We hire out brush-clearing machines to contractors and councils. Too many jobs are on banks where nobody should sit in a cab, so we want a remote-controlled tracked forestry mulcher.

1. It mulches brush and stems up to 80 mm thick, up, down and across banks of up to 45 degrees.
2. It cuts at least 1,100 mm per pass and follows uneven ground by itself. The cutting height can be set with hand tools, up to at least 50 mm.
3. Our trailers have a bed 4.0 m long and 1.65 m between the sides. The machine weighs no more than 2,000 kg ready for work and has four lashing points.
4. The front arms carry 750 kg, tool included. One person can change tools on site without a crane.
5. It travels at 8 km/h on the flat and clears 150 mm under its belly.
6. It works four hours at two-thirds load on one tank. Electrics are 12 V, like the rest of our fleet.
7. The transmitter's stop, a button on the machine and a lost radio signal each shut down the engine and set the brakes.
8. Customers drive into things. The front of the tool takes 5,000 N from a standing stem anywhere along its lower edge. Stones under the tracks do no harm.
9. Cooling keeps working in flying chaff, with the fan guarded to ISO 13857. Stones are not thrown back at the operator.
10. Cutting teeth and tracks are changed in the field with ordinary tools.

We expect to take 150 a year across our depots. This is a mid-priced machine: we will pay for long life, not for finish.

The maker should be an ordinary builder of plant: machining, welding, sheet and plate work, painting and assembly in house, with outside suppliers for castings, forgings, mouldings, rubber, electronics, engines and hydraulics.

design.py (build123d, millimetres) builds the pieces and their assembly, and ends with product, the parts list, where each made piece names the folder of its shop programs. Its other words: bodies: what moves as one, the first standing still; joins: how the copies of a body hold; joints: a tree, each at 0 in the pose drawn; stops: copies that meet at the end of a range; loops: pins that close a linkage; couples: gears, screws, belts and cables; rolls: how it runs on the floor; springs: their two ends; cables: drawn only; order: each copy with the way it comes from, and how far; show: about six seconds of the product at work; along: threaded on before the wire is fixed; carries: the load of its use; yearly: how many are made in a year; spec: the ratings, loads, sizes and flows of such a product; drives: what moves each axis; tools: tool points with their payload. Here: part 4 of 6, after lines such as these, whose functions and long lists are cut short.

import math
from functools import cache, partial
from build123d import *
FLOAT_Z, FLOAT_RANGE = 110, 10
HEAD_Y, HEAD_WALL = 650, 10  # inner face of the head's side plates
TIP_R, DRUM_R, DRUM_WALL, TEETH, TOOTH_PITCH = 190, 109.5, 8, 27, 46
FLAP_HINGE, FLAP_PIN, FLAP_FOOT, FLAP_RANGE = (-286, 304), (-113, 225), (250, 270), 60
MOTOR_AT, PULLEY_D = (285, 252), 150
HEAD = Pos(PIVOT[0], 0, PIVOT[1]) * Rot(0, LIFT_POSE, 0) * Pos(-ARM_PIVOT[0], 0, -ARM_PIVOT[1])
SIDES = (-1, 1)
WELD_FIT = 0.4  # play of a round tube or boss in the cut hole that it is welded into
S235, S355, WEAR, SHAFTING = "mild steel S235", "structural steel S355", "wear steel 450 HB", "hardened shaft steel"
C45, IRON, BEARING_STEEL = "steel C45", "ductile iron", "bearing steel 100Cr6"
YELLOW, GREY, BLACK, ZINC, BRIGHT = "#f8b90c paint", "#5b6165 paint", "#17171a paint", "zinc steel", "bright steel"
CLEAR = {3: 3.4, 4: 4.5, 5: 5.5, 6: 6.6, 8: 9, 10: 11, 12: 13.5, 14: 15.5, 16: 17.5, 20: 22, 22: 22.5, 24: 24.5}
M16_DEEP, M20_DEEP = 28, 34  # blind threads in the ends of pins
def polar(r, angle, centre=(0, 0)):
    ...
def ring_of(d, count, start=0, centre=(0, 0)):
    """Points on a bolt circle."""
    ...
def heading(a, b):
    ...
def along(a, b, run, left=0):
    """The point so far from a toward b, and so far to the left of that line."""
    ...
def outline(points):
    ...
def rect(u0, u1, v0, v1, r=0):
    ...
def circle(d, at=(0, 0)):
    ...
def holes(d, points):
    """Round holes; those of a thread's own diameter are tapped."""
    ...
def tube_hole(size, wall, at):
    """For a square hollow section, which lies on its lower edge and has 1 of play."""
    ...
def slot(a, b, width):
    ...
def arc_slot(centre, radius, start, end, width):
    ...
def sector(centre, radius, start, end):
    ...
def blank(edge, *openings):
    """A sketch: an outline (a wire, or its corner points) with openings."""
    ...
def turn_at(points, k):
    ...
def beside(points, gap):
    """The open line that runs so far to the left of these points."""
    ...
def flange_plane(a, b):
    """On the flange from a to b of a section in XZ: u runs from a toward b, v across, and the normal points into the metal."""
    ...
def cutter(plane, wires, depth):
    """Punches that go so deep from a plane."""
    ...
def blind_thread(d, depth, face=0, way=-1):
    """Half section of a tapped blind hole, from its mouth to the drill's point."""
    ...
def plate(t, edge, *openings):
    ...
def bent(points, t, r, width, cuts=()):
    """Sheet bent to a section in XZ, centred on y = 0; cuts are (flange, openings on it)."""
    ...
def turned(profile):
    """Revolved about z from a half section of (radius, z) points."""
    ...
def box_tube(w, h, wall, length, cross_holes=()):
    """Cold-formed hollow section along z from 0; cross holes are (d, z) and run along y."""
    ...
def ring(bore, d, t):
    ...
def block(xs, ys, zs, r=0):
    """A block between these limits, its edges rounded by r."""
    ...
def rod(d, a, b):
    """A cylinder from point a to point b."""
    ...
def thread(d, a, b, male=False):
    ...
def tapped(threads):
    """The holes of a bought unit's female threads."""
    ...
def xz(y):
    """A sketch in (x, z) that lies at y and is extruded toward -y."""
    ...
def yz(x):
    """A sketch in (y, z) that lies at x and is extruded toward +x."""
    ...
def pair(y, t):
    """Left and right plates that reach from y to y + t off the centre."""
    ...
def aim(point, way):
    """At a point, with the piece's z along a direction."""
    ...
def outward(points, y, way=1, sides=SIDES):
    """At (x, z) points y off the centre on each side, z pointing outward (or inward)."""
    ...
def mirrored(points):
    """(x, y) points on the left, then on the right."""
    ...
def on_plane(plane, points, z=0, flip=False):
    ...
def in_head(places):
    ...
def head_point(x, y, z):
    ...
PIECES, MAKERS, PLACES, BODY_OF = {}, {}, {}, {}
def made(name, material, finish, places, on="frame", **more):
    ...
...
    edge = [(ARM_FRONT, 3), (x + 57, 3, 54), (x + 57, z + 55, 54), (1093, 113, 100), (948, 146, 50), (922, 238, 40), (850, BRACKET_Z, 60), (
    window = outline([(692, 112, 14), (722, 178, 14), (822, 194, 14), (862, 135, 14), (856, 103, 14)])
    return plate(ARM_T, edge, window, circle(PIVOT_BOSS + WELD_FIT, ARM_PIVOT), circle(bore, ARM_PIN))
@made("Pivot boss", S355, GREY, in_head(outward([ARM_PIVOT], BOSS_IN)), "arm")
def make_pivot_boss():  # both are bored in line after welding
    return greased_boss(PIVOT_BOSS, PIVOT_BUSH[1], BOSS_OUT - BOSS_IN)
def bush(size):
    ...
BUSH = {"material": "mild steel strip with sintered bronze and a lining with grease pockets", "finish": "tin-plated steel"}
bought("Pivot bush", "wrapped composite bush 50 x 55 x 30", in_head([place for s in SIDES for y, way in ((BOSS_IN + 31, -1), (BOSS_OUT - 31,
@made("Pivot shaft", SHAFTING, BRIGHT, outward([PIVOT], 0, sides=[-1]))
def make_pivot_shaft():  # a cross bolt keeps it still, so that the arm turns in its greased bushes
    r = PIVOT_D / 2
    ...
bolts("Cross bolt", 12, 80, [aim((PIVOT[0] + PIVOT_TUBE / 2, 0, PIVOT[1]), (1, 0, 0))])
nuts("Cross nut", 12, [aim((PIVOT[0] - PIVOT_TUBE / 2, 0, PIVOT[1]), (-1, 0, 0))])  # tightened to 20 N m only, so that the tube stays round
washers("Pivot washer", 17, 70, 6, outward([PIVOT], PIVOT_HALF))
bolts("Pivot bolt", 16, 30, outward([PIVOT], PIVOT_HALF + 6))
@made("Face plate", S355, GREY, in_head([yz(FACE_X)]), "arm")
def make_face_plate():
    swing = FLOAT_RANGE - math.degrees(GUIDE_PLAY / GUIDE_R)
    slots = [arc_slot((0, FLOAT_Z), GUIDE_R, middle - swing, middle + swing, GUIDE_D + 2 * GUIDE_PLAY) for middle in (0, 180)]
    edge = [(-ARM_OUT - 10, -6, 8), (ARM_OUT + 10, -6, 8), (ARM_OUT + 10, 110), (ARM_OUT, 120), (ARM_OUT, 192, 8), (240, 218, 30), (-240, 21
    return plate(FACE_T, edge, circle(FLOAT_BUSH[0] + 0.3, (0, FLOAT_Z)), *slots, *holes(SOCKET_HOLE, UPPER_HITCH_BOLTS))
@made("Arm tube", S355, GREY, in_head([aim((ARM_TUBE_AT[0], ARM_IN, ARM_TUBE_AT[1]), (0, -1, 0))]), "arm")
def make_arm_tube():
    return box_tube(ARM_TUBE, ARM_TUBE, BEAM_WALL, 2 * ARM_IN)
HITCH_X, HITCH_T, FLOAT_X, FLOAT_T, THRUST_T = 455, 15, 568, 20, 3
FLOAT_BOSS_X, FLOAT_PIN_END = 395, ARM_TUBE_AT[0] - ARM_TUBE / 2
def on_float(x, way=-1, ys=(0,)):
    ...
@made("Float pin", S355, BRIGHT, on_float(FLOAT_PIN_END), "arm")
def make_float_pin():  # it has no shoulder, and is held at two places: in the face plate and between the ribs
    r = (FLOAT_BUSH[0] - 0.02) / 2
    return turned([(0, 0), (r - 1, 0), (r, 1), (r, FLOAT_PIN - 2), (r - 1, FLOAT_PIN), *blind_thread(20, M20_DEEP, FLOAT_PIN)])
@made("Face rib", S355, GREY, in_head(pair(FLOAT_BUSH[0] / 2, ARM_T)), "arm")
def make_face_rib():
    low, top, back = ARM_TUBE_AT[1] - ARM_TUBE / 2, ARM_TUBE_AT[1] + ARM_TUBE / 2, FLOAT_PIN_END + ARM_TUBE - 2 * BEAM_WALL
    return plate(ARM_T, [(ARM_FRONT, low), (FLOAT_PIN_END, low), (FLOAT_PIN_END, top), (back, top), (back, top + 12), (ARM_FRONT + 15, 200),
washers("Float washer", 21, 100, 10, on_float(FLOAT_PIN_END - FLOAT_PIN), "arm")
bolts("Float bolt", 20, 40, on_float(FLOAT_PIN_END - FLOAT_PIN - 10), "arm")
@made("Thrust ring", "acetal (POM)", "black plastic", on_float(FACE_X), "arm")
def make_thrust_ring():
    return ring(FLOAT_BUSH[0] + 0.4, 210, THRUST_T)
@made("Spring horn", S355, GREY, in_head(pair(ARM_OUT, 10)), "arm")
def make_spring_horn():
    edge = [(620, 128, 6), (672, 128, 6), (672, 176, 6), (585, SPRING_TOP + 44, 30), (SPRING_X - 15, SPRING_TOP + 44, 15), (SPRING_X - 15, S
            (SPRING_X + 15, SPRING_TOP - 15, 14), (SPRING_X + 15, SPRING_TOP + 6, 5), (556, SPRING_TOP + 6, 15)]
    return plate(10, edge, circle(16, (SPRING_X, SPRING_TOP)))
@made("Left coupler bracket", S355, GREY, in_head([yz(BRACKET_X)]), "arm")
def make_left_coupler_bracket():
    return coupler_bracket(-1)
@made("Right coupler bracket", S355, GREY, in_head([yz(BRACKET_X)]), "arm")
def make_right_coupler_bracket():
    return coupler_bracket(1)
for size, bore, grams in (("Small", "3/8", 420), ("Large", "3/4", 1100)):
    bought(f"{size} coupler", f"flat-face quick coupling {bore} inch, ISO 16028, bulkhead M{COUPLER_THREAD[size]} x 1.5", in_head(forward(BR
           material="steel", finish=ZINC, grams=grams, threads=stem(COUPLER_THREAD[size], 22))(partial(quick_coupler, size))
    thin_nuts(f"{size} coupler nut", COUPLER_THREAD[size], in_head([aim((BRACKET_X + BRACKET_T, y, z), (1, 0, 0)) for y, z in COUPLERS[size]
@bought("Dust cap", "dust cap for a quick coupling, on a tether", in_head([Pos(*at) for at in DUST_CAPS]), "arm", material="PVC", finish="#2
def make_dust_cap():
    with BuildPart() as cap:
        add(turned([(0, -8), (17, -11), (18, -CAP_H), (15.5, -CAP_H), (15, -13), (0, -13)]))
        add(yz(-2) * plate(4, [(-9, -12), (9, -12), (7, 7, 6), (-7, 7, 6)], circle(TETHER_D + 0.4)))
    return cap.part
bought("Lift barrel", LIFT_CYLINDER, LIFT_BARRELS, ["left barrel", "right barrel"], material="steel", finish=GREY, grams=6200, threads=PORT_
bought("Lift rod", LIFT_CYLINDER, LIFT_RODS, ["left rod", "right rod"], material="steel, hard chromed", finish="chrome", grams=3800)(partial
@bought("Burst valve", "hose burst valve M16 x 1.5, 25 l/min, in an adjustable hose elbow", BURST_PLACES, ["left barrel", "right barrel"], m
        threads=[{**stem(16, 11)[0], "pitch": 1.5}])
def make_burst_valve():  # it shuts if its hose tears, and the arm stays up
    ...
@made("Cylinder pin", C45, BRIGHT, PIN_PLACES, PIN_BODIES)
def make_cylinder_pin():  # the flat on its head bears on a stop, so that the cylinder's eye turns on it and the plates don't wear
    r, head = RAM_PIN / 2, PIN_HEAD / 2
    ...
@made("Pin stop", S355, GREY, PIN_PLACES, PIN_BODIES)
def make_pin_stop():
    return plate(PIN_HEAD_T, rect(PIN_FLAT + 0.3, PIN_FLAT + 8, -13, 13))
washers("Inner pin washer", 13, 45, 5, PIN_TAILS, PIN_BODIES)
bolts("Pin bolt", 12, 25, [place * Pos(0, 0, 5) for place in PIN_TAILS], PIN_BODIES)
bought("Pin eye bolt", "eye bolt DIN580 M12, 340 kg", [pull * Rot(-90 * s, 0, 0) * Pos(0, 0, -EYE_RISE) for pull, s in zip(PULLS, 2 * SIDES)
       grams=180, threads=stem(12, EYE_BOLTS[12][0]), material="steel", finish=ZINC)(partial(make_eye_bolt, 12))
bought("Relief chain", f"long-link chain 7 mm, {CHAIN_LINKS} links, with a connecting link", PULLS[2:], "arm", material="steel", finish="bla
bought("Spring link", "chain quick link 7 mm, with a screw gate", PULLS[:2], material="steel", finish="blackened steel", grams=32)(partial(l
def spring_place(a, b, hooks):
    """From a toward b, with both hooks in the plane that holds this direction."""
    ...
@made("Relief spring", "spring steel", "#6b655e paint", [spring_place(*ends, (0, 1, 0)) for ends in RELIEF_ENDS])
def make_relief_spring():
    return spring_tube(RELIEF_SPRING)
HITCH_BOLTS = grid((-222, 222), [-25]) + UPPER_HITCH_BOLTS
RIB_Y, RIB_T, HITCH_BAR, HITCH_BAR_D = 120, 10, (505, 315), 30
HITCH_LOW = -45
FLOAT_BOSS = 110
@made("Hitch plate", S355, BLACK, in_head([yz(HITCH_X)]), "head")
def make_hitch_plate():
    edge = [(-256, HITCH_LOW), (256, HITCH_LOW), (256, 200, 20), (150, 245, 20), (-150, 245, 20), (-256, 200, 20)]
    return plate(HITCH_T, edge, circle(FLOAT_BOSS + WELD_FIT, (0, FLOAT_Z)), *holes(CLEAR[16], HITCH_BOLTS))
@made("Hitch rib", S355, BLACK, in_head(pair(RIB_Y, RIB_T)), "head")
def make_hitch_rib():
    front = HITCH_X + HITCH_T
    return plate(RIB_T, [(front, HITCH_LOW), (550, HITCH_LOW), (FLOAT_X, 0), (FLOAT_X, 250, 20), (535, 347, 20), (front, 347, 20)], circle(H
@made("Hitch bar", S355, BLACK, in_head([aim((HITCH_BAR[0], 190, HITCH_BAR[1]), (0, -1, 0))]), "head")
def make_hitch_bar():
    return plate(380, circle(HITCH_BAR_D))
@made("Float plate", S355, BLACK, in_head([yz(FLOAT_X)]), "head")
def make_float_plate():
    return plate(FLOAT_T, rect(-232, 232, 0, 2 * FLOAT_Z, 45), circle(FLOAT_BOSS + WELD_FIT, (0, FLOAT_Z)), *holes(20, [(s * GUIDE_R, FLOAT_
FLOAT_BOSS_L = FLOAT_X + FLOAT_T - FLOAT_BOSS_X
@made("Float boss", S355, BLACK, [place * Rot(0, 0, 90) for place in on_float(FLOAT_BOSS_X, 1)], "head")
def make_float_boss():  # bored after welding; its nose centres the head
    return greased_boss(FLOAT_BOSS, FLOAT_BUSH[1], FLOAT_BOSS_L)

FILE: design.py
NIPPLES = [place * aim((d / 2, 0, length / 2), (1, 0, 0)) for boss, d, length in (("Pivot boss", PIVOT_BOSS, BOSS_OUT - BOSS_IN), ("Float boss", FLOAT_BOSS, FLOAT_BOSS_L)) for place in PLACES[boss]]


@bought("Grease nipple", "grease nipple DIN 71412 A M6", NIPPLES, ["arm", "arm", "head"], material="steel", finish=ZINC, threads=stem(6, 5.5))
def make_grease_nipple():
    with BuildPart() as nipple:
        add([hexagon(7, 0, 3), turned([(0, -5.5), (3, -5.5), (3, 3), (2.4, 5), (3.25, 6.5), (2, 9.5), (0, 9.5)])])
    return nipple.part


bought("Float bush", "wrapped composite bush 80 x 85 x 40", on_float(FLOAT_BOSS_X + 41) + on_float(FLOAT_BOSS_X + FLOAT_BOSS_L - 41, 1), "head", grams=200, **BUSH)(partial(bush, FLOAT_BUSH))
GUIDE_L, GUIDE_FLANGE, GUIDE_YS = THRUST_T + FACE_T + GUIDE_PLAY, 7, [s * GUIDE_R for s in SIDES]


@made("Guide bush", C45, ZINC, on_float(FLOAT_X + FLOAT_T, 1, GUIDE_YS), "head")
def make_guide_bush():
    return turned(flanged_sleeve(21, GUIDE_D, GUIDE_L, 60, GUIDE_FLANGE))


locked_bolts("Guide", 20, 55, on_float(FLOAT_X + FLOAT_T + GUIDE_L + GUIDE_FLANGE, 1, GUIDE_YS), "head")  # tightened to 400 N m only, which the bush bears
locked_bolts("Hitch", 16, 35, in_head([aim((HITCH_X + HITCH_T, y, z), (1, 0, 0)) for y, z in HITCH_BOLTS]), "head")
ANCHORS = mirrored([(SPRING_X, SPRING_Y)])


@made("Spring bar", S355, BLACK, in_head([Pos(0, 0, HITCH_LOW - 15)]), "head")
def make_spring_bar():
    tip = SPRING_Y + 24
    half = [(HITCH_X, 260, 10), (SPRING_X - 22, tip, 15), (SPRING_X + 24, tip, 15), (556, 260, 10)]
    return plate(15, half + [(x, -y, r) for x, y, r in half[::-1]], *holes(CLEAR[12], ANCHORS))


# The springs level the head with 84 N m a degree. The right one pulls 360 N harder, for the motor and belts on its side; the eye nuts trim that.
# When the head rolls further than a spring's stretch, its eye bolt hangs on the closed loop and the bar rises along it, so that the spring is never pushed.
FLOAT_SPRING = {"wire": 7.5, "outer": 47, "active_coils": 24, "free_length": 258, "fitted_length": 268, "ends": "hooks"}
MOTOR_SIDE_SPRING = {"wire": 8, "outer": 52, "active_coils": 21, "free_length": 253, "fitted_length": 278, "ends": "hooks"}
HOOK_TOP, EYE_D, EYE_BOLT_L, EYE_BODIES = SPRING_TOP - 3.1, 25, 90, ["left eye", "right eye"]
HOOK_FEET = [HOOK_TOP - spring["fitted_length"] for spring in (FLOAT_SPRING, MOTOR_SIDE_SPRING)]
EYE_ZS = [z - 0.4 for z in HOOK_FEET]
FLOAT_ENDS = [[head_point(x, y, z) for z in (HOOK_TOP, foot)] for (x, y), foot in zip(ANCHORS, HOOK_FEET)]
FLOAT_SPRINGS = [spring_place(*ends, (0, 1, 0)) for ends in FLOAT_ENDS]


@made("Float spring", "spring steel", "blackened steel", FLOAT_SPRINGS[:1], "arm")
def make_float_spring():
    return spring_tube(FLOAT_SPRING)


@made("Motor side spring", "spring steel", "blackened steel", FLOAT_SPRINGS[1:], "arm")
def make_motor_side_spring():
    return spring_tube(MOTOR_SIDE_SPRING)


@bought("Spring eye bolt", f"eye bolt DIN 444 B M12 x {EYE_BOLT_L}, 8.8", in_head([Pos(*at, z) for at, z in zip(ANCHORS, EYE_ZS)]), EYE_BODIES, grams=95,
        threads=[thread(12, (0, 0, 30 - EYE_BOLT_L), (0, 0, -EYE_BOLT_L), male=True)], material="steel", finish=ZINC)
def make_spring_eye_bolt():
    with BuildPart() as eye:
        add([rod(EYE_D, (0, -7, 0), (0, 7, 0)), rod(12, (0, 0, 0), (0, 0, -EYE_BOLT_L))])
        add(rod(12, (0, -7, 0), (0, 7, 0)), mode=Mode.SUBTRACT)
    return eye.part


nuts("Eye nut", 12, in_head([aim((x, y, HITCH_LOW - 15), (0, 0, -1)) for x, y in ANCHORS]), EYE_BODIES)


# ================================================================ mulcher head
HEAD_OUT = HEAD_Y + HEAD_WALL
SHELL, SHELL_T, SHELL_BEND = [(-250, 305), (-160, 278), (30, 248), (165, 180), (240, 55), (240, -42)], 5, 14  # inner face
KNIFE_FLANGES, KNIFE_BOLTS = (2, 3), (-580, -360, 360, 580)
CURTAIN_BOLTS = [(78, y) for y in (-580, -360, -120, 120, 360, 580)]  # on the shell's last flange
REAR_BEAM, REAR_BEAM_AT, HEAD_TUBE_WALL = 100, (310, 50), 3
MOUNT_X, MOUNT_Y, MOUNT_T, ROOF_T = HITCH_X - 20, 300, 8, 3
MOUNT_TOP, HOOK_Y, HOOK_T, HOOK_FRONT, HOOK_LIFT = 204, RIB_Y + RIB_T + 2, 15, 400, 40
LEG_FOOT, LEG_LEAN, STAY_FOOT, STAY_TOP = (-118, 398), 121, (204, 386), (-230, 955)
SKID_STEP, SKID_HEIGHTS, SKID_COLUMNS = 25, 3, [(-342, -63, 2), (-55, -162, 1), (116, -147, 1), (240, -115, 2)]  # each column: its lowest bolt, and how many it has
SKID_BOLTS = [(x, z + k * SKID_STEP) for x, z, count in SKID_COLUMNS for k in range(count)]
HOUSING_D, HOUSING_FLANGE, HOUSING_BOLTS = 120, 180, ring_of(150, 6)
FLAP_PIVOT, RAM_SLEEVE = 25, 30  # diameters of the flap's hinge pins, and of the shoulder of its cylinder's pins
FLAP_R, FLAP_ANGLE = math.dist(FLAP_HINGE, FLAP_PIN), heading(FLAP_HINGE, FLAP_PIN)
HOSE_HOLE, HOSE_HOLE_D = (335, 305), 50
BELT_WAY, BELT_TRAVEL = heading((0, 0), MOTOR_AT), (-20, 15)  # the motor slides in to fit the belts, and a jack bolt pushes it out to tighten them
MOTOR_EARS = [polar(s * SAE_B[1] / 2, BELT_WAY + 90, MOTOR_AT) for s in SIDES]
SIDE_EDGE = [(-300, -182, 80), (215, -182, 60), (352, -48, 10), (426, 40, 20), (436, 315, 40), (352, 380, 10), (332, 415, 20), (175, 415, 25), (145, 376, 30),
             (-40, 376, 40), (-84, 430, 40), (-160, 430, 40), (-200, 382, 40), (-385, 368, 260), (-548, 215, 110), (-450, -20, 40)]


def head_side(*openings):
    """The rotor's journals come in through the slot below the bearing seat."""
    bolt_holes = [*holes(10, HOUSING_BOLTS), *holes(CLEAR[12], SKID_BOLTS), *holes(CLEAR[16], [LEG_FOOT, *[(STAY_FOOT[0] + 49 * k, STAY_FOOT[1]) for k in range(3)]]), circle(7, (-356, 56))]
    with BuildPart() as side:
        extrude(blank(SIDE_EDGE, circle(HOUSING_D + 0.3), circle(FLAP_PIVOT + 0.5, FLAP_HINGE), *bolt_holes, *openings), amount=HEAD_WALL)
        add(cutter(Plane.XY, [rect(-27, 27, -200, 0)], HEAD_WALL), mode=Mode.SUBTRACT)
    return side.part


@made("Left head side", S355, YELLOW, in_head(pair(HEAD_Y, HEAD_WALL)[:1]), "head")
def make_left_head_side():
    return head_side(arc_slot(FLAP_HINGE, FLAP_R, FLAP_ANGLE - FLAP_RANGE, FLAP_ANGLE, RAM_SLEEVE + 4), circle(CLEAR[12], FLAP_FOOT), circle(HOSE_HOLE_D, HOSE_HOLE))


@bought("Hose grommet", "rubber grommet 42 mm for a 50 mm hole", in_head(outward([HOSE_HOLE], HEAD_OUT, sides=[-1])), "head", material="rubber", finish="black rubber", grams=12)
def make_hose_grommet():
    return grommet(lambda grow: circle(HOSE_HOLE_D + 2 * grow), HEAD_WALL)


@made("Right head side", S355, YELLOW, in_head(pair(HEAD_Y, HEAD_WALL)[1:]), "head")
def make_right_head_side():
    return head_side(*[slot(*[polar(run, BELT_WAY, at) for run in BELT_TRAVEL], width) for at, width in [(MOTOR_AT, SAE_B[0] + 0.4), *[(ear, CLEAR[12]) for ear in MOTOR_EARS]]])


def flange_middle(k):
    return math.dist(SHELL[k], SHELL[k + 1]) / 2


def shell_plane(k):
    return flange_plane(SHELL[k], SHELL[k + 1])


@made("Head shell", S355, YELLOW, [HEAD], "head")
def make_head_shell():
    return bent(SHELL, SHELL_T, SHELL_BEND, 2 * HEAD_Y, [*[(k, holes(CLEAR[12], [(flange_middle(k), y) for y in KNIFE_BOLTS])) for k in KNIFE_FLANGES], (4, holes(CLEAR[8], CURTAIN_BOLTS))])


@made("Rear beam", S355, YELLOW, in_head([aim((REAR_BEAM_AT[0], HEAD_Y, REAR_BEAM_AT[1]), (0, -1, 0))]), "head")
def make_rear_beam():
    return box_tube(REAR_BEAM, REAR_BEAM, HEAD_TUBE_WALL, 2 * HEAD_Y)


SHELL_BACK = beside(SHELL, SHELL_T)
MOUNT_ROOF = [(MOUNT_X, 196), (300, 246), along(SHELL_BACK[2], SHELL_BACK[3], 12, ROOF_T)]


@made("Mount cheek", S355, YELLOW, in_head(pair(MOUNT_Y, MOUNT_T)), "head")
def make_mount_cheek():
    edge = [MOUNT_ROOF[0], (*MOUNT_ROOF[1], 10), MOUNT_ROOF[2], along(SHELL_BACK[2], SHELL_BACK[3], 12), *SHELL_BACK[3:5], (SHELL_BACK[5][0], -30), (MOUNT_X, -30)]
    return plate(MOUNT_T, edge, tube_hole(REAR_BEAM, HEAD_TUBE_WALL, REAR_BEAM_AT))


@made("Mount roof", S235, YELLOW, [HEAD], "head")
def make_mount_roof():  # welded all round, it carries the pull of the upper hitch bolts across to cheeks and shell
    notches = [rect(-1, 40, *sorted((s * (HOOK_Y - 0.5), s * (HOOK_Y + HOOK_T + 0.5)))) for s in SIDES]
    back, ridge, front = MOUNT_ROOF
    wedge = math.radians(heading(front, ridge) - heading(*SHELL_BACK[2:4]))
    lip = along(front, ridge, -ROOF_T * math.tan(wedge / 2))  # its lower edge lies on the shell
    return bent([back, ridge, lip], ROOF_T, 7, 2 * MOUNT_Y, [(0, notches), (1, [rect(60, 150, y - 50, y + 50, 8) for y in (-180, 0, 180)])])


@made("Mount plate", S355, YELLOW, in_head([yz(MOUNT_X)]), "head")
def make_mount_plate():  # the window's flanks lead it onto the float boss, which lines up the bolts
    r = FLOAT_BOSS / 2 + 0.5
    window = outline([(-110, 5, 10), (110, 5, 10), (0, FLOAT_Z + r / math.sin(math.radians(25)), r)])
    return plate(HITCH_X - MOUNT_X, rect(-MOUNT_Y - 20, MOUNT_Y + 20, -55, MOUNT_TOP, 10), window, *holes(16, HITCH_BOLTS))


@made("Hitch hook", S355, BLACK, in_head(pair(HOOK_Y, HOOK_T)), "head")
def make_hitch_hook():  # the arm picks the head up by these, and they carry it while its bolts are out
    (x, z), r = HITCH_BAR, HITCH_BAR_D / 2
    throat = [(x - r - 0.5, z - 20, 20), (x - r - 0.5, z + r, r), (x + r + 0.5, z + r, r), (x + r + 0.5, z - 10), (x + r + 8, z - 23, 3)]
    back = [(x + 40, z - 23, 8), (x + 40, z + 42, 38), (HITCH_X, z + 42, 45), (HOOK_FRONT, 255, 60), (HOOK_FRONT, 110, 30)]
    return plate(HOOK_T, [(MOUNT_X, 60), (MOUNT_X, MOUNT_TOP), (HITCH_X - 1, MOUNT_TOP), (HITCH_X - 1, 262, 20), *throat, *back])


@made("Counter knife", WEAR, BLACK, in_head([on_plane(shell_plane(k), [(flange_middle(k), 0)], flip=True)[0] for k in KNIFE_FLANGES]), "head")
def make_counter_knife():
    return plate(12, rect(-20, 20, -620, 620), *holes(12, [(0, y) for y in KNIFE_BOLTS]))


locked_bolts("Knife", 12, 20, in_head([place for k in KNIFE_FLANGES for place in on_plane(shell_plane(k), [(flange_middle(k), y) for y in KNIFE_BOLTS], SHELL_T)]), "head")


@made("Curtain", "rubber NR", "black rubber", in_head(on_plane(shell_plane(4), [(0, 0)], -6)), "head")
def make_curtain():
    return plate(6, rect(58, 205, -625, 625), *holes(CLEAR[8], CURTAIN_BOLTS))


@made("Curtain strip", S235, BLACK, in_head(on_plane(shell_plane(4), [(0, 0)], -10)), "head")
def make_curtain_strip():
    return plate(4, rect(60, 96, -620, 620), *holes(CLEAR[8], CURTAIN_BOLTS))


bolts("Curtain bolt", 8, 25, in_head(on_plane(shell_plane(4), CURTAIN_BOLTS, -10, flip=True)), "head")
nuts("Curtain nut", 8, in_head(on_plane(shell_plane(4), CURTAIN_BOLTS, SHELL_T)), "head")

# ---------------------------------------------------------------- side cases
CASE = [(-296, 168), (-296, -95, 72), (59, -95), (207, -17), (353, -17), (416, 47), (416, 255), (388, 327), (340, 372), (-17, 372)]
CASE_Y, RIM_T, COVER_T, COVER_POST, POST_INSET = 734, 3, 2, 18, 20
RIM_W = CASE_Y - HEAD_OUT
CASE_POSTS = [(0, 122), (1, 214), (3, 44), (5, 34), (5, 155), (8, 92), (8, 330), (9, 175)]  # edge of the case, and how far along it; the lowest stands ahead of the bearing's flange
CASE_EDGES = list(zip(CASE, CASE[1:] + CASE[:1]))
CASE_SCREWS = [along(*CASE_EDGES[k], run, POST_INSET) for k, run in CASE_POSTS]
RIM_PLACES = in_head([Pos(0, s * (HEAD_OUT + RIM_W / 2), 0) for s in SIDES])


CLEANOUT, CLEANOUT_BOLTS = (148, 0), [(-47, 0), (47, 0)]  # in the case's floor
ON_CLEANOUTS = [place * on_plane(flange_plane(*CASE[1:3]), [CLEANOUT])[0] for place in RIM_PLACES]


@made("Lower rim", S235, YELLOW, RIM_PLACES, "head")
def make_lower_rim():  # dust and water leave by two slots in its floor
    u, v = CLEANOUT
    floor = [rect(u - 33, u + 33, v - 18, v + 18, 6), *holes(CLEAR[8], shifted(CLEANOUT_BOLTS, u, v)), *[slot((u + 90, 14 * s), (u + 170, 14 * s), 8) for s in SIDES]]
    return bent([along(*CASE[:2], 3), *CASE[1:6], along(CASE[6], CASE[5], 1)], RIM_T, 3, RIM_W, [(1, floor)])


@made("Cleanout plate", S235, YELLOW, [place * Pos(0, 0, -RIM_T) for place in ON_CLEANOUTS], "head")
def make_cleanout_plate():
    return plate(RIM_T, rect(-60, 60, -25, 25, 6), *holes(CLEAR[8], CLEANOUT_BOLTS))


bolts("Cleanout bolt", 8, 16, [place * aim((*at, -RIM_T), (0, 0, -1)) for place in ON_CLEANOUTS for at in CLEANOUT_BOLTS], "head")
bought("Cleanout nut", "square weld nut DIN 928 M8", [place * Pos(*at, RIM_T) for place in ON_CLEANOUTS for at in CLEANOUT_BOLTS], "head", material="steel", finish=YELLOW,
       threads=[thread(8, (0, 0, 0), (0, 0, 6.5))])(partial(plate, 6.5, rect(-7, 7, -7, 7, 1), circle(8)))


@made("Upper rim", S235, YELLOW, RIM_PLACES, "head")
def make_upper_rim():
    return bent([*CASE[6:], CASE[0]], RIM_T, 3, RIM_W)


@made("Cover post", S355, YELLOW, in_head(outward(CASE_SCREWS, HEAD_OUT)), "head")
def make_cover_post():
    return post(COVER_POST, RIM_W, 8)


DEFLECTOR = flange_plane(CASE[0], along(CASE[0], CASE[-1], -220))


@made("Deflector", S355, YELLOW, in_head([Pos(0, s * HEAD_OUT, 0) * on_plane(DEFLECTOR, [(0, 0)], 5 * (s < 0), flip=s < 0)[0] for s in SIDES]), "head")
def make_deflector():
    return plate(5, [(5, 0), (215, 0), (215, 6), (5, RIM_W)])


def case_cover(*vents):
    return plate(COVER_T, [(x, z, r[0] + RIM_T if r else 6) for x, z, *r in CASE], *vents, *holes(CLEAR[8], CASE_SCREWS))


@made("Side cover", S235, YELLOW, in_head(pair(CASE_Y, COVER_T)[:1]), "head")
def make_side_cover():
    low = [slot((-187, 94 - 29.5 * k), (96 - 19.5 * k, 94 - 29.5 * k), 9) for k in range(4)]
    high = [slot((129 - 27 * k, 277 - 24 * k), (313, 277 - 24 * k), 9) for k in range(3)]
    return case_cover(*low, *high)


@made("Belt cover", S235, YELLOW, in_head(pair(CASE_Y, COVER_T)[1:]), "head")
def make_belt_cover():  # it has no slots, since pulleys and belts run close behind it
    return case_cover()


bolts("Cover bolt", 8, 16, in_head(outward(CASE_SCREWS, CASE_Y + COVER_T)), "head")

# ---------------------------------------------------------------- skids
SOLE, SOLE_T, SOLE_W = [(-452, -12), (-400, -200, 150), (215, -200, 110), (352, -62)], 10, 70
SOLE_TOP = beside(SOLE, SOLE_T)
SKID_T, SKID_RIBS, TOE_RIB = 8, (-168, 60, 160), 48  # the last rib stands so many degrees up the sole's front curve
SKID_HOLES = [(x, z + k * SKID_STEP) for x, z, count in SKID_COLUMNS for k in range(count + SKID_HEIGHTS - 1)]  # all six bolts go in with the teeth 10, 35 or 60 above the soles
TOE_R = SOLE[1][2]
TOE_CENTRE = along(SOLE_TOP[1], SOLE_TOP[2], TOE_R * math.tan(math.radians(turn_at(SOLE, 1) / 2)), TOE_R)
RIB_FEET = [*[Pos(x, 0, SOLE_TOP[1][1]) for x in SKID_RIBS], Pos(TOE_CENTRE[0], 0, TOE_CENTRE[1]) * Rot(0, TOE_RIB, 0) * Pos(0, 0, -math.sqrt(TOE_R ** 2 - 4 ** 2))]


@made("Skid plate", S355, BLACK, in_head(pair(HEAD_OUT, SKID_T)), "head")
def make_skid_plate():
    sole = [SOLE_TOP[0], (*SOLE_TOP[1], SOLE[1][2]), (*SOLE_TOP[2], SOLE[2][2]), SOLE_TOP[3]]
    top = [(335, -22, 8), (208, -22, 10), (62, -97, 10), (-307, -97, 80), (-307, 35, 10), (-335, 55, 15)]
    return plate(SKID_T, sole + top, *holes(CLEAR[12], SKID_HOLES))


@made("Skid sole", WEAR, BLACK, in_head([Pos(0, s * (HEAD_OUT + SOLE_W / 2), 0) for s in SIDES]), "head")
def make_skid_sole():
    return bent(SOLE, SOLE_T, 100, SOLE_W)


@made("Skid rib", S355, BLACK, in_head([foot * Pos(0, s * (HEAD_OUT + SKID_T), 0) * Rot(0, 0, 90 * s) * xz(4) for s in SIDES for foot in RIB_FEET]), "head")
def make_skid_rib():
    return plate(8, [(0, 0), (48, 0), (48, 8), (8, 72), (0, 72)])


bolts("Skid bolt", 12, 35, in_head(outward(SKID_BOLTS, HEAD_OUT + SKID_T)), "head")
nuts("Skid nut", 12, in_head(outward(SKID_BOLTS, HEAD_Y, -1)), "head")

# ---------------------------------------------------------------- rotor
# The teeth stand in threes, 120 degrees apart, and each three is 40 degrees on from the last: their forces and their couples cancel.
DRUM_END, DISC_T, DISC_YS = 635, 12, (440, 560)
PLUG_D, PLUG_ANGLES = 14, (40, 160, 280)  # the inner discs are plug-welded through the tube
STUB_D, JOURNAL_Y, ROTOR_BEARING, SEAL_SLEEVE = 70, 622, (50, 90, 28), (55, 60, 35)
SHOULDER_Y, BEARING_END, DISC_FACE = JOURNAL_Y - SEAL_SLEEVE[2], JOURNAL_Y + ROTOR_BEARING[2], DISC_YS[1] + DISC_T
PULLEY_YS, PULLEY_SEAT, BELT_YS = (680, 728), 709, (689, 704, 719)
MOTOR_SHOULDER, MOTOR_END = HEAD_Y + 10, HEAD_Y + 46  # SAE B-B: a keyed shaft 25.4 x 46
MOTOR_SEAT = MOTOR_END + 1
ROTOR_KEY, MOTOR_KEY = {"w": 14, "h": 9, "l": 45, "shaft": 45, "sunk": 5.5}, {"w": 6.35, "h": 6.35, "l": 28, "shaft": 25.4, "sunk": 3.6}  # DIN 6885 A, SAE J744
ROTOR_KEY_Y, MOTOR_KEY_Y, KEY_PLAY = 680, 678, 0.08
TOOTH_BOLT_R, HOLDER_W, HOLDER_L, TOOTH_T, LIMITER_T = 143, 40, 42, 30, 10
TONGUE_R, TONGUE_W, TONGUE_H, TONGUE_PLAY = 124, 10, 6, 0.1  # each tooth keys into its holder, which takes its 8 kN of pull and its blows
ON_ROTOR, ON_MOTOR = (in_head(outward([at], 0, sides=[1]))[0] for at in ((0, 0), MOTOR_AT))  # z is the distance right of the centre
TOOTH_PLACES = [HEAD * Rot(0, 120 * (k % 3) + 40 * (k // 3), 0) * xz((k - TEETH // 2) * TOOTH_PITCH) for k in range(TEETH)]


PLUGS = [(angle, DRUM_END + s * (DISC_YS[0] + DISC_T / 2)) for s in SIDES for angle in PLUG_ANGLES]


@made("Rotor tube", S355, BLACK, [ON_ROTOR * Pos(0, 0, -DRUM_END)], "rotor")
def make_rotor_tube():
    with BuildPart() as tube:
        add(ring(2 * (DRUM_R - DRUM_WALL), 2 * DRUM_R, 2 * DRUM_END))
        add([rod(PLUG_D, (0, 0, z), (*polar(DRUM_R + 1, angle), z)) for angle, z in PLUGS], mode=Mode.SUBTRACT)
    return tube.part


@made("Rotor disc", S355, BLACK, in_head([place for s in SIDES for y in DISC_YS for place in outward([(0, 0)], y, sides=[s])]), "rotor")
def make_rotor_disc():
    return ring(STUB_D + 0.3, 2 * (DRUM_R - DRUM_WALL) - WELD_FIT, DISC_T)


@made("Trim weight", S355, BLACK, in_head(outward(ring_of(168, 2, 90), DISC_FACE)), "rotor")
def make_trim_weight():
    return plate(10, rect(-30, 30, -10, 10, 3))


LABYRINTH_D, LABYRINTH_WALL, LABYRINTH_L = 133, 5, 46


@made("Labyrinth ring", S355, BLACK, in_head(outward([(0, 0)], DISC_FACE)), "rotor")
def make_labyrinth_ring():  # it turns 1.5 off the housing's nose, over a length of 23, and spent grease fills that gap
    return ring(LABYRINTH_D - 2 * LABYRINTH_WALL, LABYRINTH_D, LABYRINTH_L)


def stub_profile(end):
    r, land, step = (ROTOR_BEARING[0] + 0.02) / 2, (SEAL_SLEEVE[0] + 0.04) / 2, JOURNAL_Y - 0.5  # m5 and p6
    journal = [(r, step), (r, BEARING_END - 1.5), (24.4, BEARING_END - 0.5)]
    return [(0, DISC_YS[0] - 10), (STUB_D / 2, DISC_YS[0] - 10), (STUB_D / 2, SHOULDER_Y), (land, SHOULDER_Y), (land, step - 1.5), (land - 0.8, step), *journal, *end]


IDLE_STUB = stub_profile(blind_thread(16, M16_DEEP, BEARING_END - 0.5))
DRIVE_STUB = stub_profile([(22.48, BEARING_END - 0.5), (22.48, PULLEY_SEAT - 2), (21.9, PULLEY_SEAT - 1), *blind_thread(16, M16_DEEP, PULLEY_SEAT - 1)])


def key_solid(key, y):
    """A key in its seat, on the +x side of a shaft along z."""
    reach = (key["l"] - key["w"]) / 2
    return cutter(Plane.YZ.offset(key["shaft"] / 2 - key["sunk"]), [slot((0, y - reach), (0, y + reach), key["w"])], key["h"])[0]


@made("Idle stub", S355, BRIGHT, in_head(outward([(0, 0)], 0, sides=[-1])), "rotor")
def make_idle_stub():
    return turned(IDLE_STUB)


@made("Drive stub", S355, BRIGHT, [ON_ROTOR], "rotor")
def make_drive_stub():
    with BuildPart() as stub:
        add(turned(DRIVE_STUB))
        add(key_solid(ROTOR_KEY, ROTOR_KEY_Y), mode=Mode.SUBTRACT)
    return stub.part


def holder_sketch():
    with BuildSketch() as side:
        add(blank([(0, 80), (78, 60), (78, 84, 3), (HOLDER_L, 122, 12), (HOLDER_L, 164, 6), (30, 174, 6), (0, 174, 2)]))
        Circle(DRUM_R, mode=Mode.SUBTRACT)
    return side.sketch


def tongue(width, high):
    return block((0, high), (TONGUE_R - width / 2, TONGUE_R + width / 2), (-HOLDER_W / 2, HOLDER_W / 2))


@made("Tooth holder", "cast steel", BLACK, TOOTH_PLACES, "rotor")
def make_tooth_holder():
    with BuildPart() as holder:
        extrude(holder_sketch(), amount=HOLDER_W / 2, both=True)
        add([rod(CLEAR[16], (0, TOOTH_BOLT_R, 0), (HOLDER_L, TOOTH_BOLT_R, 0)), tongue(TONGUE_W, TONGUE_H)], mode=Mode.SUBTRACT)
    return holder.part


TOOTH_THREAD = [thread(16, (0, TOOTH_BOLT_R, 0), (-TOOTH_T, TOOTH_BOLT_R, 0))]


@bought("Tooth", "forestry mulcher tooth 44 mm with two carbide tips and a seating tongue, tapped M16", TOOTH_PLACES, "rotor", material="alloy steel 42CrMo4", finish="#6b665f paint", grams=700, threads=TOOTH_THREAD)
def make_tooth():
    tip = polar(TIP_R, 103)
    with BuildPart() as tooth:
        extrude(blank([(0, DRUM_R + 1), (0, 176), tip, (-TOOTH_T, 163), (-TOOTH_T, 122), (-18, DRUM_R + 1)]), amount=22, both=True)
        add(tongue(TONGUE_W - TONGUE_PLAY, TONGUE_H - 0.5))
        add(tapped(TOOTH_THREAD), mode=Mode.SUBTRACT)
    return tooth.part


@made("Depth limiter", S355, BLACK, [place * Pos(0, 0, -LIMITER_T / 2) for place in TOOTH_PLACES], "rotor")
def make_depth_limiter():
    with BuildPart() as limiter:
        with BuildSketch():
            add(blank([polar(90, 138), (*polar(164, 146), 10), (*polar(160, 175), 120), polar(112, 215), polar(90, 215), polar(60, 175)]))
            Circle(DRUM_R, mode=Mode.SUBTRACT)
        extrude(amount=LIMITER_T)
    return limiter.part


locked_bolts("Tooth", 16, 70, [place * aim((HOLDER_L, TOOTH_BOLT_R, 0), (1, 0, 0)) for place in TOOTH_PLACES], "rotor")  # from behind, where nothing wears the head
END_FLOAT = 6.5  # two rings locate the right bearing; the left one floats so far each way, for the 3 that head and rotor may each be off in length
SEAT_IN, SEAT_OUT = JOURNAL_Y - END_FLOAT, BEARING_END + END_FLOAT
HOUSING_NOSE, HOUSING_END = SHOULDER_Y + END_FLOAT + 1.5, HEAD_OUT + 10
HOUSING_SEAL, SEAL_SIZE = HOUSING_NOSE + 3, (60, 80, 8)
CLIP_D, CLIP_SLOT, CLIP_T = 93.5, 3.15, 3  # DIN 472 for a 90 mm bore
CLIP_GROOVE = [(45, SEAT_OUT + CLIP_SLOT), (CLIP_D / 2, SEAT_OUT + CLIP_SLOT), (CLIP_D / 2, SEAT_OUT), (45, SEAT_OUT)]
# Grease goes from a nipple in the flange down the wall into a groove between bearing and seal, and lifts the lip, which faces the dirt, to purge the labyrinth.
GREASE_ANGLE, GREASE_R, GREASE_WAY, GREASE_Y, GREASE_PLUG = 150, 52.5, 6.8, HEAD_OUT + 5, 8
GREASE_GROOVE, GREASE_SLOT = HOUSING_SEAL + SEAL_SIZE[2] + 2, 4
SEAL_SEAT = [(41, SEAT_IN), (41, GREASE_GROOVE + GREASE_SLOT), (GREASE_R, GREASE_GROOVE + GREASE_SLOT), (GREASE_R, GREASE_GROOVE), (40.6, GREASE_GROOVE), (40, GREASE_GROOVE - 1), (40, HOUSING_SEAL)]
HOUSING = [(32, HOUSING_NOSE), (HOUSING_D / 2 - 1, HOUSING_NOSE), (HOUSING_D / 2, HOUSING_NOSE + 1), (HOUSING_D / 2, HEAD_OUT), (HOUSING_FLANGE / 2, HEAD_OUT), (HOUSING_FLANGE / 2, HOUSING_END),
           (46, HOUSING_END), (45, HOUSING_END - 1), *CLIP_GROOVE, (45, SEAT_IN), *SEAL_SEAT, (32, HOUSING_SEAL)]
NIPPLE_THREAD = 8


def on_journals(y):
    return in_head(outward([(0, 0)], y))


def drilling(d, mouth, end):
    way = Vector(end) - Vector(mouth)
    return Plane(mouth, z_dir=way) * turned([(0, 0), (d / 2, 0), (d / 2, way.length), (0, way.length + 0.3 * d)])


def on_grease_way(r, y):
    return (*polar(r, GREASE_ANGLE), y)


@made("Bearing housing", S355, BLACK, on_journals(0), "head")
def make_bearing_housing():
    rim, mouth = on_grease_way(HOUSING_FLANGE / 2, GREASE_Y), on_grease_way(GREASE_R, HOUSING_NOSE)
    with BuildPart() as housing:
        add(turned(HOUSING))
        add(cutter(Plane.XY.offset(HEAD_OUT), holes(CLEAR[10], HOUSING_BOLTS), HOUSING_END - HEAD_OUT), mode=Mode.SUBTRACT)
        add([drilling(GREASE_WAY, mouth, on_grease_way(GREASE_R, GREASE_Y)), rod(8, mouth, on_grease_way(GREASE_R, HOUSING_NOSE + GREASE_PLUG + 2))], mode=Mode.SUBTRACT)
        add([drilling(5, rim, on_grease_way(GREASE_R + 1, GREASE_Y)), rod(6, rim, on_grease_way(HOUSING_FLANGE / 2 - NIPPLE_THREAD, GREASE_Y))], mode=Mode.SUBTRACT)
    return housing.part


@bought("Grease plug", f"ISO4026 M8x{GREASE_PLUG}", [place * aim(on_grease_way(GREASE_R, HOUSING_NOSE), (0, 0, -1)) for place in on_journals(0)], "head", finish="blackened steel")
def make_grease_plug():
    with BuildPart() as plug:
        add(rod(8, (0, 0, -GREASE_PLUG), (0, 0, 0)))
        add(hexagon(4, -3, 0), mode=Mode.SUBTRACT)
    return plug.part


GREASE_NIPPLE_D = 6  # thread, major diameter
GREASE_NIPPLE_DEEP = 5.5  # length of the thread
GREASE_NIPPLE_AF = 9  # hexagon, across flats
GREASE_NIPPLE_BODY = 12.5  # height of the hexagon
GREASE_NIPPLE_ANGLE = 90  # the head's lean from the thread's axis
GREASE_NIPPLE_Z = 8.0  # height at which the head's axis leaves the thread's
GREASE_NIPPLE_OUT = 4.5  # along the head's axis to its foot
GREASE_NIPPLE_HEAD = 6.5  # diameter of the head's bead, which the coupler grips


def make_grease_nipple_nipple():
    lean = math.radians(GREASE_NIPPLE_ANGLE)
    along = (math.sin(lean), 0, math.cos(lean))
    with BuildPart() as nipple:
        Cylinder(GREASE_NIPPLE_D / 2, GREASE_NIPPLE_DEEP, align=(Align.CENTER, Align.CENTER, Align.MAX))
        chamfer(nipple.edges().group_by(Axis.Z)[0], 0.6)
        with BuildSketch():
            RegularPolygon(GREASE_NIPPLE_AF / 2, 6, major_radius=False, rotation=30)  # a flat faces +x
        extrude(amount=GREASE_NIPPLE_BODY)
        with BuildSketch(Plane(origin=(0, 0, GREASE_NIPPLE_Z), x_dir=(along[2], 0, -along[0]), z_dir=(0, -1, 0))):  # half the head
            f = GREASE_NIPPLE_OUT
            Polygon((0, 0), (3, 0), (3, f), (2.45, f + 1.4), (2.45, f + 2.8), (GREASE_NIPPLE_HEAD / 2, f + 3.8), (GREASE_NIPPLE_HEAD / 2, f + 4.9), (1.6, f + 7.5), (0, f + 7.5), align=None)
        revolve(axis=Axis((0, 0, GREASE_NIPPLE_Z), along))
        with Locations(Plane(origin=(0, 0, GREASE_NIPPLE_Z), x_dir=(along[2], 0, -along[0]), z_dir=along).offset(GREASE_NIPPLE_OUT + 7.5)):
            Cylinder(1, 1, mode=Mode.SUBTRACT)
            with Locations((0, 0, -0.9)):
                Sphere(0.9)  # the ball that closes it
        with Locations((0, 0, -GREASE_NIPPLE_DEEP)):
            Cylinder(1.25, GREASE_NIPPLE_DEEP + GREASE_NIPPLE_Z, align=(Align.CENTER, Align.CENTER, Align.MIN), mode=Mode.SUBTRACT)
    return nipple.part


# Each nipple's head points at the cover, clear of the belts.
ROTOR_NIPPLES = [place * Rot(0, 0, GREASE_ANGLE) * Pos(0, 0, GREASE_Y) * yz(HOUSING_FLANGE / 2) * Rot(0, 0, 90) for place in on_journals(0)]
bought("Rotor nipple", "grease nipple M6, DIN 71412 C, 90 degrees", ROTOR_NIPPLES, "head", material="zinc steel", finish=ZINC, grams=8.3, threads=stem(GREASE_NIPPLE_D, GREASE_NIPPLE_DEEP))(make_grease_nipple_nipple)


@bought("Bearing cap", "press-in steel grease cap for a 90 mm bore", on_journals(HOUSING_END)[:1], "head", material="steel", finish=ZINC, grams=110)
def make_bearing_cap():  # shuts the left housing, and leaves the end bolt room to float
    r, t = (ROTOR_BEARING[1] + 0.1) / 2, 1.2
    return turned([(r - t, -9), (r - 0.5, -9), (r, -8), (r, 0), (r + 3, 0), (r + 3, 2 * t), (r, 2 * t), (r, 14, 5), (0, 14), (0, 14 - t), (r - t, 14 - t, 5 - t)])


@bought("Seal sleeve", "inner ring IR 55 x 60 x 35, hardened, and plunge-ground for a seal", on_journals(SHOULDER_Y), "rotor", material=BEARING_STEEL, finish=BRIGHT, grams=120)
def make_seal_sleeve():  # it takes the lip's wear in place of the welded stub, and is the bearing's shoulder
    bore, r, length = SEAL_SLEEVE[0] / 2, SEAL_SLEEVE[1] / 2, SEAL_SLEEVE[2]
    return turned([(bore + 0.5, 0), (r, 0), (r, length - 1.5), (r - 0.4, length), (bore, length), (bore, 0.5)])


@bought("Rotor circlip", "bore circlip DIN 472 90 x 3, groove 93.5 x 3.15", on_journals(SEAT_OUT), "head", material="spring steel", finish="blackened steel", grams=36, flexible=True)
def make_rotor_circlip():
    with BuildPart() as clip:
        extrude(blank(circle(CLIP_D), circle(80, (0, -1.4))), amount=CLIP_T)
        add(cutter(Plane.XY, [rect(s * 6, s * 14, -44, -37, 2) for s in SIDES], CLIP_T))
        add(cutter(Plane.XY, [rect(-6, 6, -CLIP_D, 0), *holes(3.5, [(s * 10, -41) for s in SIDES])], CLIP_T), mode=Mode.SUBTRACT)
    return clip.part


ROLLER_BEARING = "sealed spherical roller bearing BS2-2210-2RS, 50 x 90 x 28"
bolts("Housing bolt", 10, 20, in_head(outward(HOUSING_BOLTS, HOUSING_END)), "head")
bought("Rotor seal", "rotary shaft seal 60 x 80 x 8, type AS with dust lip, fkm", on_journals(HOUSING_SEAL), "head", material="rubber", finish="black rubber", grams=35)(partial(turned, [(30, 2), (32, 2), (32, 6), (38, 6), (38, 0), (40, 0), (40, 8), (30, 8)]))
bought("Rotor outer ring", ROLLER_BEARING, on_journals(JOURNAL_Y), "head", material=BEARING_STEEL, finish=BRIGHT, grams=480)(partial(ring, 64.1, *ROTOR_BEARING[1:]))
bought("Rotor inner ring", ROLLER_BEARING, on_journals(JOURNAL_Y), "rotor", material=BEARING_STEEL, finish=BRIGHT, grams=230)(partial(ring, ROTOR_BEARING[0], 64, ROTOR_BEARING[2]))
bought("Locating washer", f"bearing locating ring FRB {END_FLOAT}/90", [ON_ROTOR * Pos(0, 0, y) for y in (SEAT_IN, BEARING_END)], "head", material="steel", finish=BRIGHT)(partial(ring, 81, 89.8, END_FLOAT))
STUB_ENDS = in_head(outward([(0, 0)], BEARING_END, sides=[-1])) + [ON_ROTOR * Pos(0, 0, PULLEY_SEAT)]
washers("Rotor washer", 17, 60, 6, STUB_ENDS, "rotor")
locked_bolts("Rotor", 16, 35, [end * Pos(0, 0, 6) for end in STUB_ENDS], "rotor")
PULLEY_R = PULLEY_D / 2 + 3


def pulley_profile(key, hub, start, seat):
    """Three SPA grooves, a hub that reaches back to its shoulder, and a dish for the end bolt."""
    bore = key["shaft"] / 2
    grooves = [point for y in BELT_YS for point in v_groove(PULLEY_R, y)]
    return [(bore, start), (hub, start), (hub, PULLEY_YS[0]), (PULLEY_R, PULLEY_YS[0]), *grooves, (PULLEY_R, PULLEY_YS[1]), (55, PULLEY_YS[1]), (55, seat), (bore, seat)]


ROTOR_PULLEY, MOTOR_PULLEY = pulley_profile(ROTOR_KEY, 31.5, BEARING_END, PULLEY_SEAT), pulley_profile(MOTOR_KEY, 24, MOTOR_SHOULDER, MOTOR_SEAT)


def keyway_top(key):
    return key["shaft"] / 2 - key["sunk"] + key["h"] + 0.3


def pulley(profile, key):
    with BuildPart() as wheel:
        add(turned(profile))
        add(block((0, keyway_top(key)), [s * (key["w"] + KEY_PLAY) / 2 for s in SIDES], (profile[0][1], profile[-1][1])), mode=Mode.SUBTRACT)
    return wheel.part


@made("Rotor pulley", C45, "blackened steel", [ON_ROTOR], "rotor")
def make_rotor_pulley():
    return pulley(ROTOR_PULLEY, ROTOR_KEY)


@made("Motor pulley", C45, "blackened steel", [ON_MOTOR], "motor shaft")
def make_motor_pulley():
    return pulley(MOTOR_PULLEY, MOTOR_KEY)


bought("Rotor key", "parallel key DIN6885 A 14 x 9 x 45", [ON_ROTOR], "rotor", material=C45, finish=BRIGHT)(partial(key_solid, ROTOR_KEY, ROTOR_KEY_Y))

bought("Motor key", "parallel key 6.35 x 6.35 x 28, round ends", [ON_MOTOR], "motor shaft", material=C45, finish=BRIGHT)(partial(key_solid, MOTOR_KEY, MOTOR_KEY_Y))


@bought("Rotor belt", "V-belt XPA 1232", in_head([xz(y) for y in BELT_YS]), "head", material="rubber", finish="black rubber", grams=140)
def make_rotor_belt():
    return v_belt(((0, 0), PULLEY_D / 2), (MOTOR_AT, PULLEY_D / 2))


ROTOR_MOTOR = "axial piston motor 28 cc, 280 bar, SAE B-B keyed shaft, with relief and anti-cavitation valves and hose elbows"
MOTOR_PORTS = [(494, 34), (440, 34), (560, 24)]  # pressure, return and drain: y, and the ferrule's diameter


def ferrule(run):
    """A point on the line of a port's elbow: (x, z) off the motor's axis."""
    return polar(run, 148, (40, 88))


@bought("Rotor motor", ROTOR_MOTOR, [ON_MOTOR * Pos(0, 0, HEAD_Y)], "head", material="cast iron", finish=BLACK, grams=11500)
def make_rotor_motor():
    with BuildPart() as motor:
        with Locations(Rot(0, 0, 90 - BELT_WAY)):  # a socket passes beside its body to each ear
            add([two_bolt_flange(SAE_B, 12), rod(100, (0, 0, -10), (0, 0, -70)), block((-56, 56), (-60, 60), (-165, -62), 14), block((-56, 56), (-64, 64), (-230, -160), 6)])
        for y, d in MOTOR_PORTS:
            (x0, z0), (x1, z1) = ferrule(-12), ferrule(70)
            add([rod(d + 4, (40, 0, y - HEAD_Y), (40, -100, y - HEAD_Y)), rod(d, (x0, -z0, y - HEAD_Y), (x1, -z1, y - HEAD_Y))])
        add([rod(32.1, (0, 0, 9), (0, 0, -70)), rod(70.1, (0, 0, -70), (0, 0, -150))], mode=Mode.SUBTRACT)
    return motor.part


MOTOR_SHAFT_THREAD = [thread(8, (0, 0, MOTOR_END), (0, 0, MOTOR_END - 20))]


@bought("Motor shaft", ROTOR_MOTOR, [ON_MOTOR], "motor shaft", material="steel", finish=BRIGHT, grams=2500, threads=MOTOR_SHAFT_THREAD)
def make_motor_shaft():
    r = MOTOR_KEY["shaft"] / 2 - 0.01
    with BuildPart() as shaft:
        add(turned([(0, HEAD_Y - 149.9), (35, HEAD_Y - 149.9), (35, HEAD_Y - 70.1), (16, HEAD_Y - 70.1), (16, MOTOR_SHOULDER), (r, MOTOR_SHOULDER), (r, MOTOR_END), (0, MOTOR_END)]))
        add([key_solid(MOTOR_KEY, MOTOR_KEY_Y), *tapped(MOTOR_SHAFT_THREAD)], mode=Mode.SUBTRACT)
    return shaft.part


washers("Motor washer", 9, 36, 4, [ON_MOTOR * Pos(0, 0, MOTOR_SEAT)], "motor shaft")
locked_bolts("Motor shaft", 8, 25, [ON_MOTOR * Pos(0, 0, MOTOR_SEAT + 4)], "motor shaft")
# The jack bolt pushes the slide out, in line with the belts, until they pull 2.2 kN, and its nut locks it there.
# The motor's two bolts are then tightened into the slide from inside the head, with the belts on.
SLIDE_T, SLIDE_BEND, SLIDE_HEEL, SLIDE_TOE, SLIDE_HALF, SLIDE_HEIGHT = 12, 26, -107, 76, 40, 70
JACK_RISE, JACK_L, JACK_LUG_T = BELT_YS[1] - HEAD_OUT, 70, 15
JACK_LUG = SLIDE_HEEL + BELT_TRAVEL[0] - 3 - JACK_LUG_T
ON_SLIDE = ON_MOTOR * Pos(0, 0, HEAD_OUT) * Rot(0, 0, -BELT_WAY)  # x runs along the belts, away from the rotor


@made("Motor slide", S355, BLACK, [ON_SLIDE], "head")
def make_motor_slide():
    half = [(SLIDE_HEEL - 1, SLIDE_HALF), (SLIDE_HEEL + 45, SLIDE_HALF, 6), (0, 100, 20), (SLIDE_TOE, 35, 25)]
    plan = blank([(u, s * v, *r) for s in SIDES for u, v, *r in half[::-s]], circle(56), *holes(12, [(0, v) for v, _ in ears(SAE_B)]))
    with BuildPart() as slide_plate:
        add(bent([(SLIDE_HEEL, SLIDE_HEIGHT), (SLIDE_HEEL, 0), (SLIDE_TOE + 1, 0)], SLIDE_T, SLIDE_BEND, 200))
        extrude(plan, amount=SLIDE_HEIGHT, mode=Mode.INTERSECT)
    return slide_plate.part


@made("Jack lug", S355, YELLOW, [ON_SLIDE * yz(JACK_LUG)], "head")
def make_jack_lug():
    return plate(JACK_LUG_T, [(-32, 0), (32, 0), (18, JACK_RISE + 19, 10), (-18, JACK_RISE + 19, 10)], circle(12, (0, JACK_RISE)))


bolts("Jack bolt", 12, JACK_L, [ON_SLIDE * aim((SLIDE_HEEL - JACK_L, 0, JACK_RISE), (-1, 0, 0))], "head")
bought("Jack nut", "ISO4032 M12", [ON_SLIDE * aim((JACK_LUG, 0, JACK_RISE), (-1, 0, 0))], "head", finish=ZINC)(partial(make_nut, 12))
locked_bolts("Motor", 12, 40, in_head(outward(MOTOR_EARS, HEAD_Y - 14, -1, [1])), "head")

# ---------------------------------------------------------------- front flap
FLAP, FLAP_LIP, FLAP_T, FLAP_BEND = [(-280, 332), (-425, 280), (-503, 185), (-470, 80)], (-258, 320), 4, 9  # the lip closes the gap to the shell
WING_T, WING_GAP, WING_HUB, WING_VENT = 12, 3, 32, 13
WING_OUT = HEAD_Y - WING_GAP
WING_Y = WING_OUT - WING_T
WING_HEEL, STOP_ZS, STOP_L = -420, (40, 82), 50  # shut, the heel of each wing lies on a stop
# The left wing's lever is a sector that turns in a pocket, so that the slot in the head's side never opens to the chips
BLADE_R, BLADE_ANGLES = 214, (-130, -15)
POCKET_R, POCKET_ANGLES, POCKET_W, POCKET_T = BLADE_R + 4, (-98, -10.6), 20, 3
FLAP_RAM = {"bore": 32, "rod": 20, "closed": 355, "stroke": 200, "tube": 42, "pin": 20, "boss": 35, "eye": 20, "neck": 24, "base": 10, "piston": 22, "gland": 45, "front": 301, "port": 21.2, "port at": 38}
FLAP_CYLINDER, FLAP_RAM_Y = "hydraulic cylinder 32/20 x 200, 355 closed, eye ends for 20 mm pins, 180 bar", 685  # it shuts the flap onto its stops, and opens it to the end of the slot
SLEEVE_BORE, SLEEVE_SHOULDER, SLEEVE_END = 12.5, *[FLAP_RAM_Y + s * (FLAP_RAM["eye"] + 1) / 2 for s in SIDES]
HINGE_SEAT, HINGE_SHANK, HINGE_THREAD = 20, HEAD_WALL + 2 * WING_GAP, 20


@made("Flap skin", S355, YELLOW, [HEAD], "flap")
def make_flap_skin():
    return bent([FLAP_LIP, *FLAP], FLAP_T, FLAP_BEND, 2 * WING_Y)


LINER = [along(FLAP[0], FLAP[1], 60, FLAP_T), along(FLAP[3], FLAP[2], 12, -FLAP_T)]


@made("Flap liner", S355, YELLOW, in_head([Location(flange_plane(*LINER))]), "flap")
def make_flap_liner():  # closes the skin into a torque box, which also backs the lower edge from end to end
    return plate(FLAP_T, rect(0, math.dist(*LINER), -WING_Y, WING_Y))


def wing(*lever):
    """It closes one end of the box, but for a vent."""
    edge = [FLAP_HINGE, FLAP[0], *[(*fold, FLAP_BEND + FLAP_T) for fold in FLAP[1:3]], FLAP[3], (WING_HEEL - 22, STOP_ZS[0], 6), (WING_HEEL, STOP_ZS[0], 3), (WING_HEEL, 120, 20), polar(WING_HUB - 2, -60, FLAP_HINGE)]
    with BuildPart() as cheek:
        with BuildSketch():
            add([blank(edge), blank(circle(2 * WING_HUB, FLAP_HINGE)), *lever])
            add([blank(circle(HINGE_SEAT + 0.3, FLAP_HINGE)), blank(circle(WING_VENT, (FLAP[3][0] + 2, FLAP[3][1] + 50)))], mode=Mode.SUBTRACT)
        extrude(amount=WING_T)
    return cheek.part


@made("Flap wing", S355, YELLOW, in_head(pair(WING_Y, WING_T)[1:]), "flap")
def make_flap_wing():
    return wing()


@made("Lever wing", S355, YELLOW, in_head(pair(WING_Y, WING_T)[:1]), "flap")
def make_lever_wing():
    return wing(blank(sector(FLAP_HINGE, BLADE_R, *BLADE_ANGLES), circle(12, FLAP_PIN)))


@made("Flap stop", S355, YELLOW, in_head(pair(WING_Y, HEAD_Y - WING_Y)), "head")
def make_flap_stop():  # a stem that meets the flap pushes on these, not on its lever
    low, high = STOP_ZS
    return plate(HEAD_Y - WING_Y, [(WING_HEEL, low, 2), (WING_HEEL + STOP_L, low, 6), (WING_HEEL + STOP_L, high - 20, 6), (WING_HEEL + 20, high, 6), (WING_HEEL, high, 2)])


@made("Pocket rim", S235, YELLOW, in_head([xz(POCKET_W - HEAD_Y) * Pos(*FLAP_HINGE)]), "head")
def make_pocket_rim():
    with BuildPart() as rim:
        extrude(blank(sector((0, 0), POCKET_R + POCKET_T, *POCKET_ANGLES)), amount=POCKET_W)
        Cylinder(POCKET_R, 3 * POCKET_W, mode=Mode.SUBTRACT)
    return rim.part


@made("Pocket wall", S355, YELLOW, in_head(pair(HEAD_Y - POCKET_W - POCKET_T, POCKET_T)[:1]), "head")
def make_pocket_wall():
    hub = [along(SHELL[0], SHELL[1], 4), polar(WING_HUB + 6, -42, FLAP_HINGE), polar(24, POCKET_ANGLES[0], FLAP_HINGE)]
    with BuildPart() as wall:
        with BuildSketch():
            add(blank([*hub, polar(2 * POCKET_R, POCKET_ANGLES[0], FLAP_HINGE), SHELL[2], (*SHELL[1], SHELL_BEND + SHELL_T)]))
            add(blank(circle(2 * (POCKET_R + POCKET_T), FLAP_HINGE)), mode=Mode.INTERSECT)
        extrude(amount=POCKET_T)
    return wall.part


@made("Flap hinge pin", C45, YELLOW, in_head(outward([FLAP_HINGE], WING_OUT)), "flap")
def make_flap_hinge_pin():  # a bolt from inside draws its shoulder against the wing
    seat, r, end, top = HINGE_SEAT / 2, FLAP_PIVOT / 2, 0.5 - WING_T, HINGE_SHANK + 5
    shank = [(seat - 0.5, end), (seat, end + 0.5), (seat, 0), (r - 0.3, 0), (r, 0.3), (r, HINGE_SHANK)]
    return turned([*blind_thread(10, HINGE_THREAD, end, 1)[::-1], *shank, (16, HINGE_SHANK), (16, top - 1), (15, top), (0, top)])


def ram_sleeve(start):
    """A cylinder's pin, which its bolt clamps to a plate so far off the centre."""
    r, bore = FLAP_RAM["pin"] / 2, SLEEVE_BORE / 2
    return turned([(bore, start), (RAM_SLEEVE / 2, start), (RAM_SLEEVE / 2, SLEEVE_SHOULDER), (r, SLEEVE_SHOULDER), (r, SLEEVE_END - 0.3), (r - 0.3, SLEEVE_END), (bore, SLEEVE_END)])


@made("Lever sleeve", C45, ZINC, in_head(outward([FLAP_PIN], 0, sides=[-1])), "flap")
def make_lever_sleeve():
    return ram_sleeve(WING_OUT)


@made("Foot sleeve", C45, ZINC, in_head(outward([FLAP_FOOT], 0, sides=[-1])), "head")
def make_foot_sleeve():
    return ram_sleeve(HEAD_OUT)


FLAP_BARREL, FLAP_ROD = in_head(cylinder_places(FLAP_RAM, FLAP_FOOT, FLAP_PIN, -FLAP_RAM_Y))
bought("Flap barrel", FLAP_CYLINDER, [FLAP_BARREL], "flap barrel", material="steel", finish=BLACK, grams=1750)(partial(make_cylinder_barrel, FLAP_RAM))
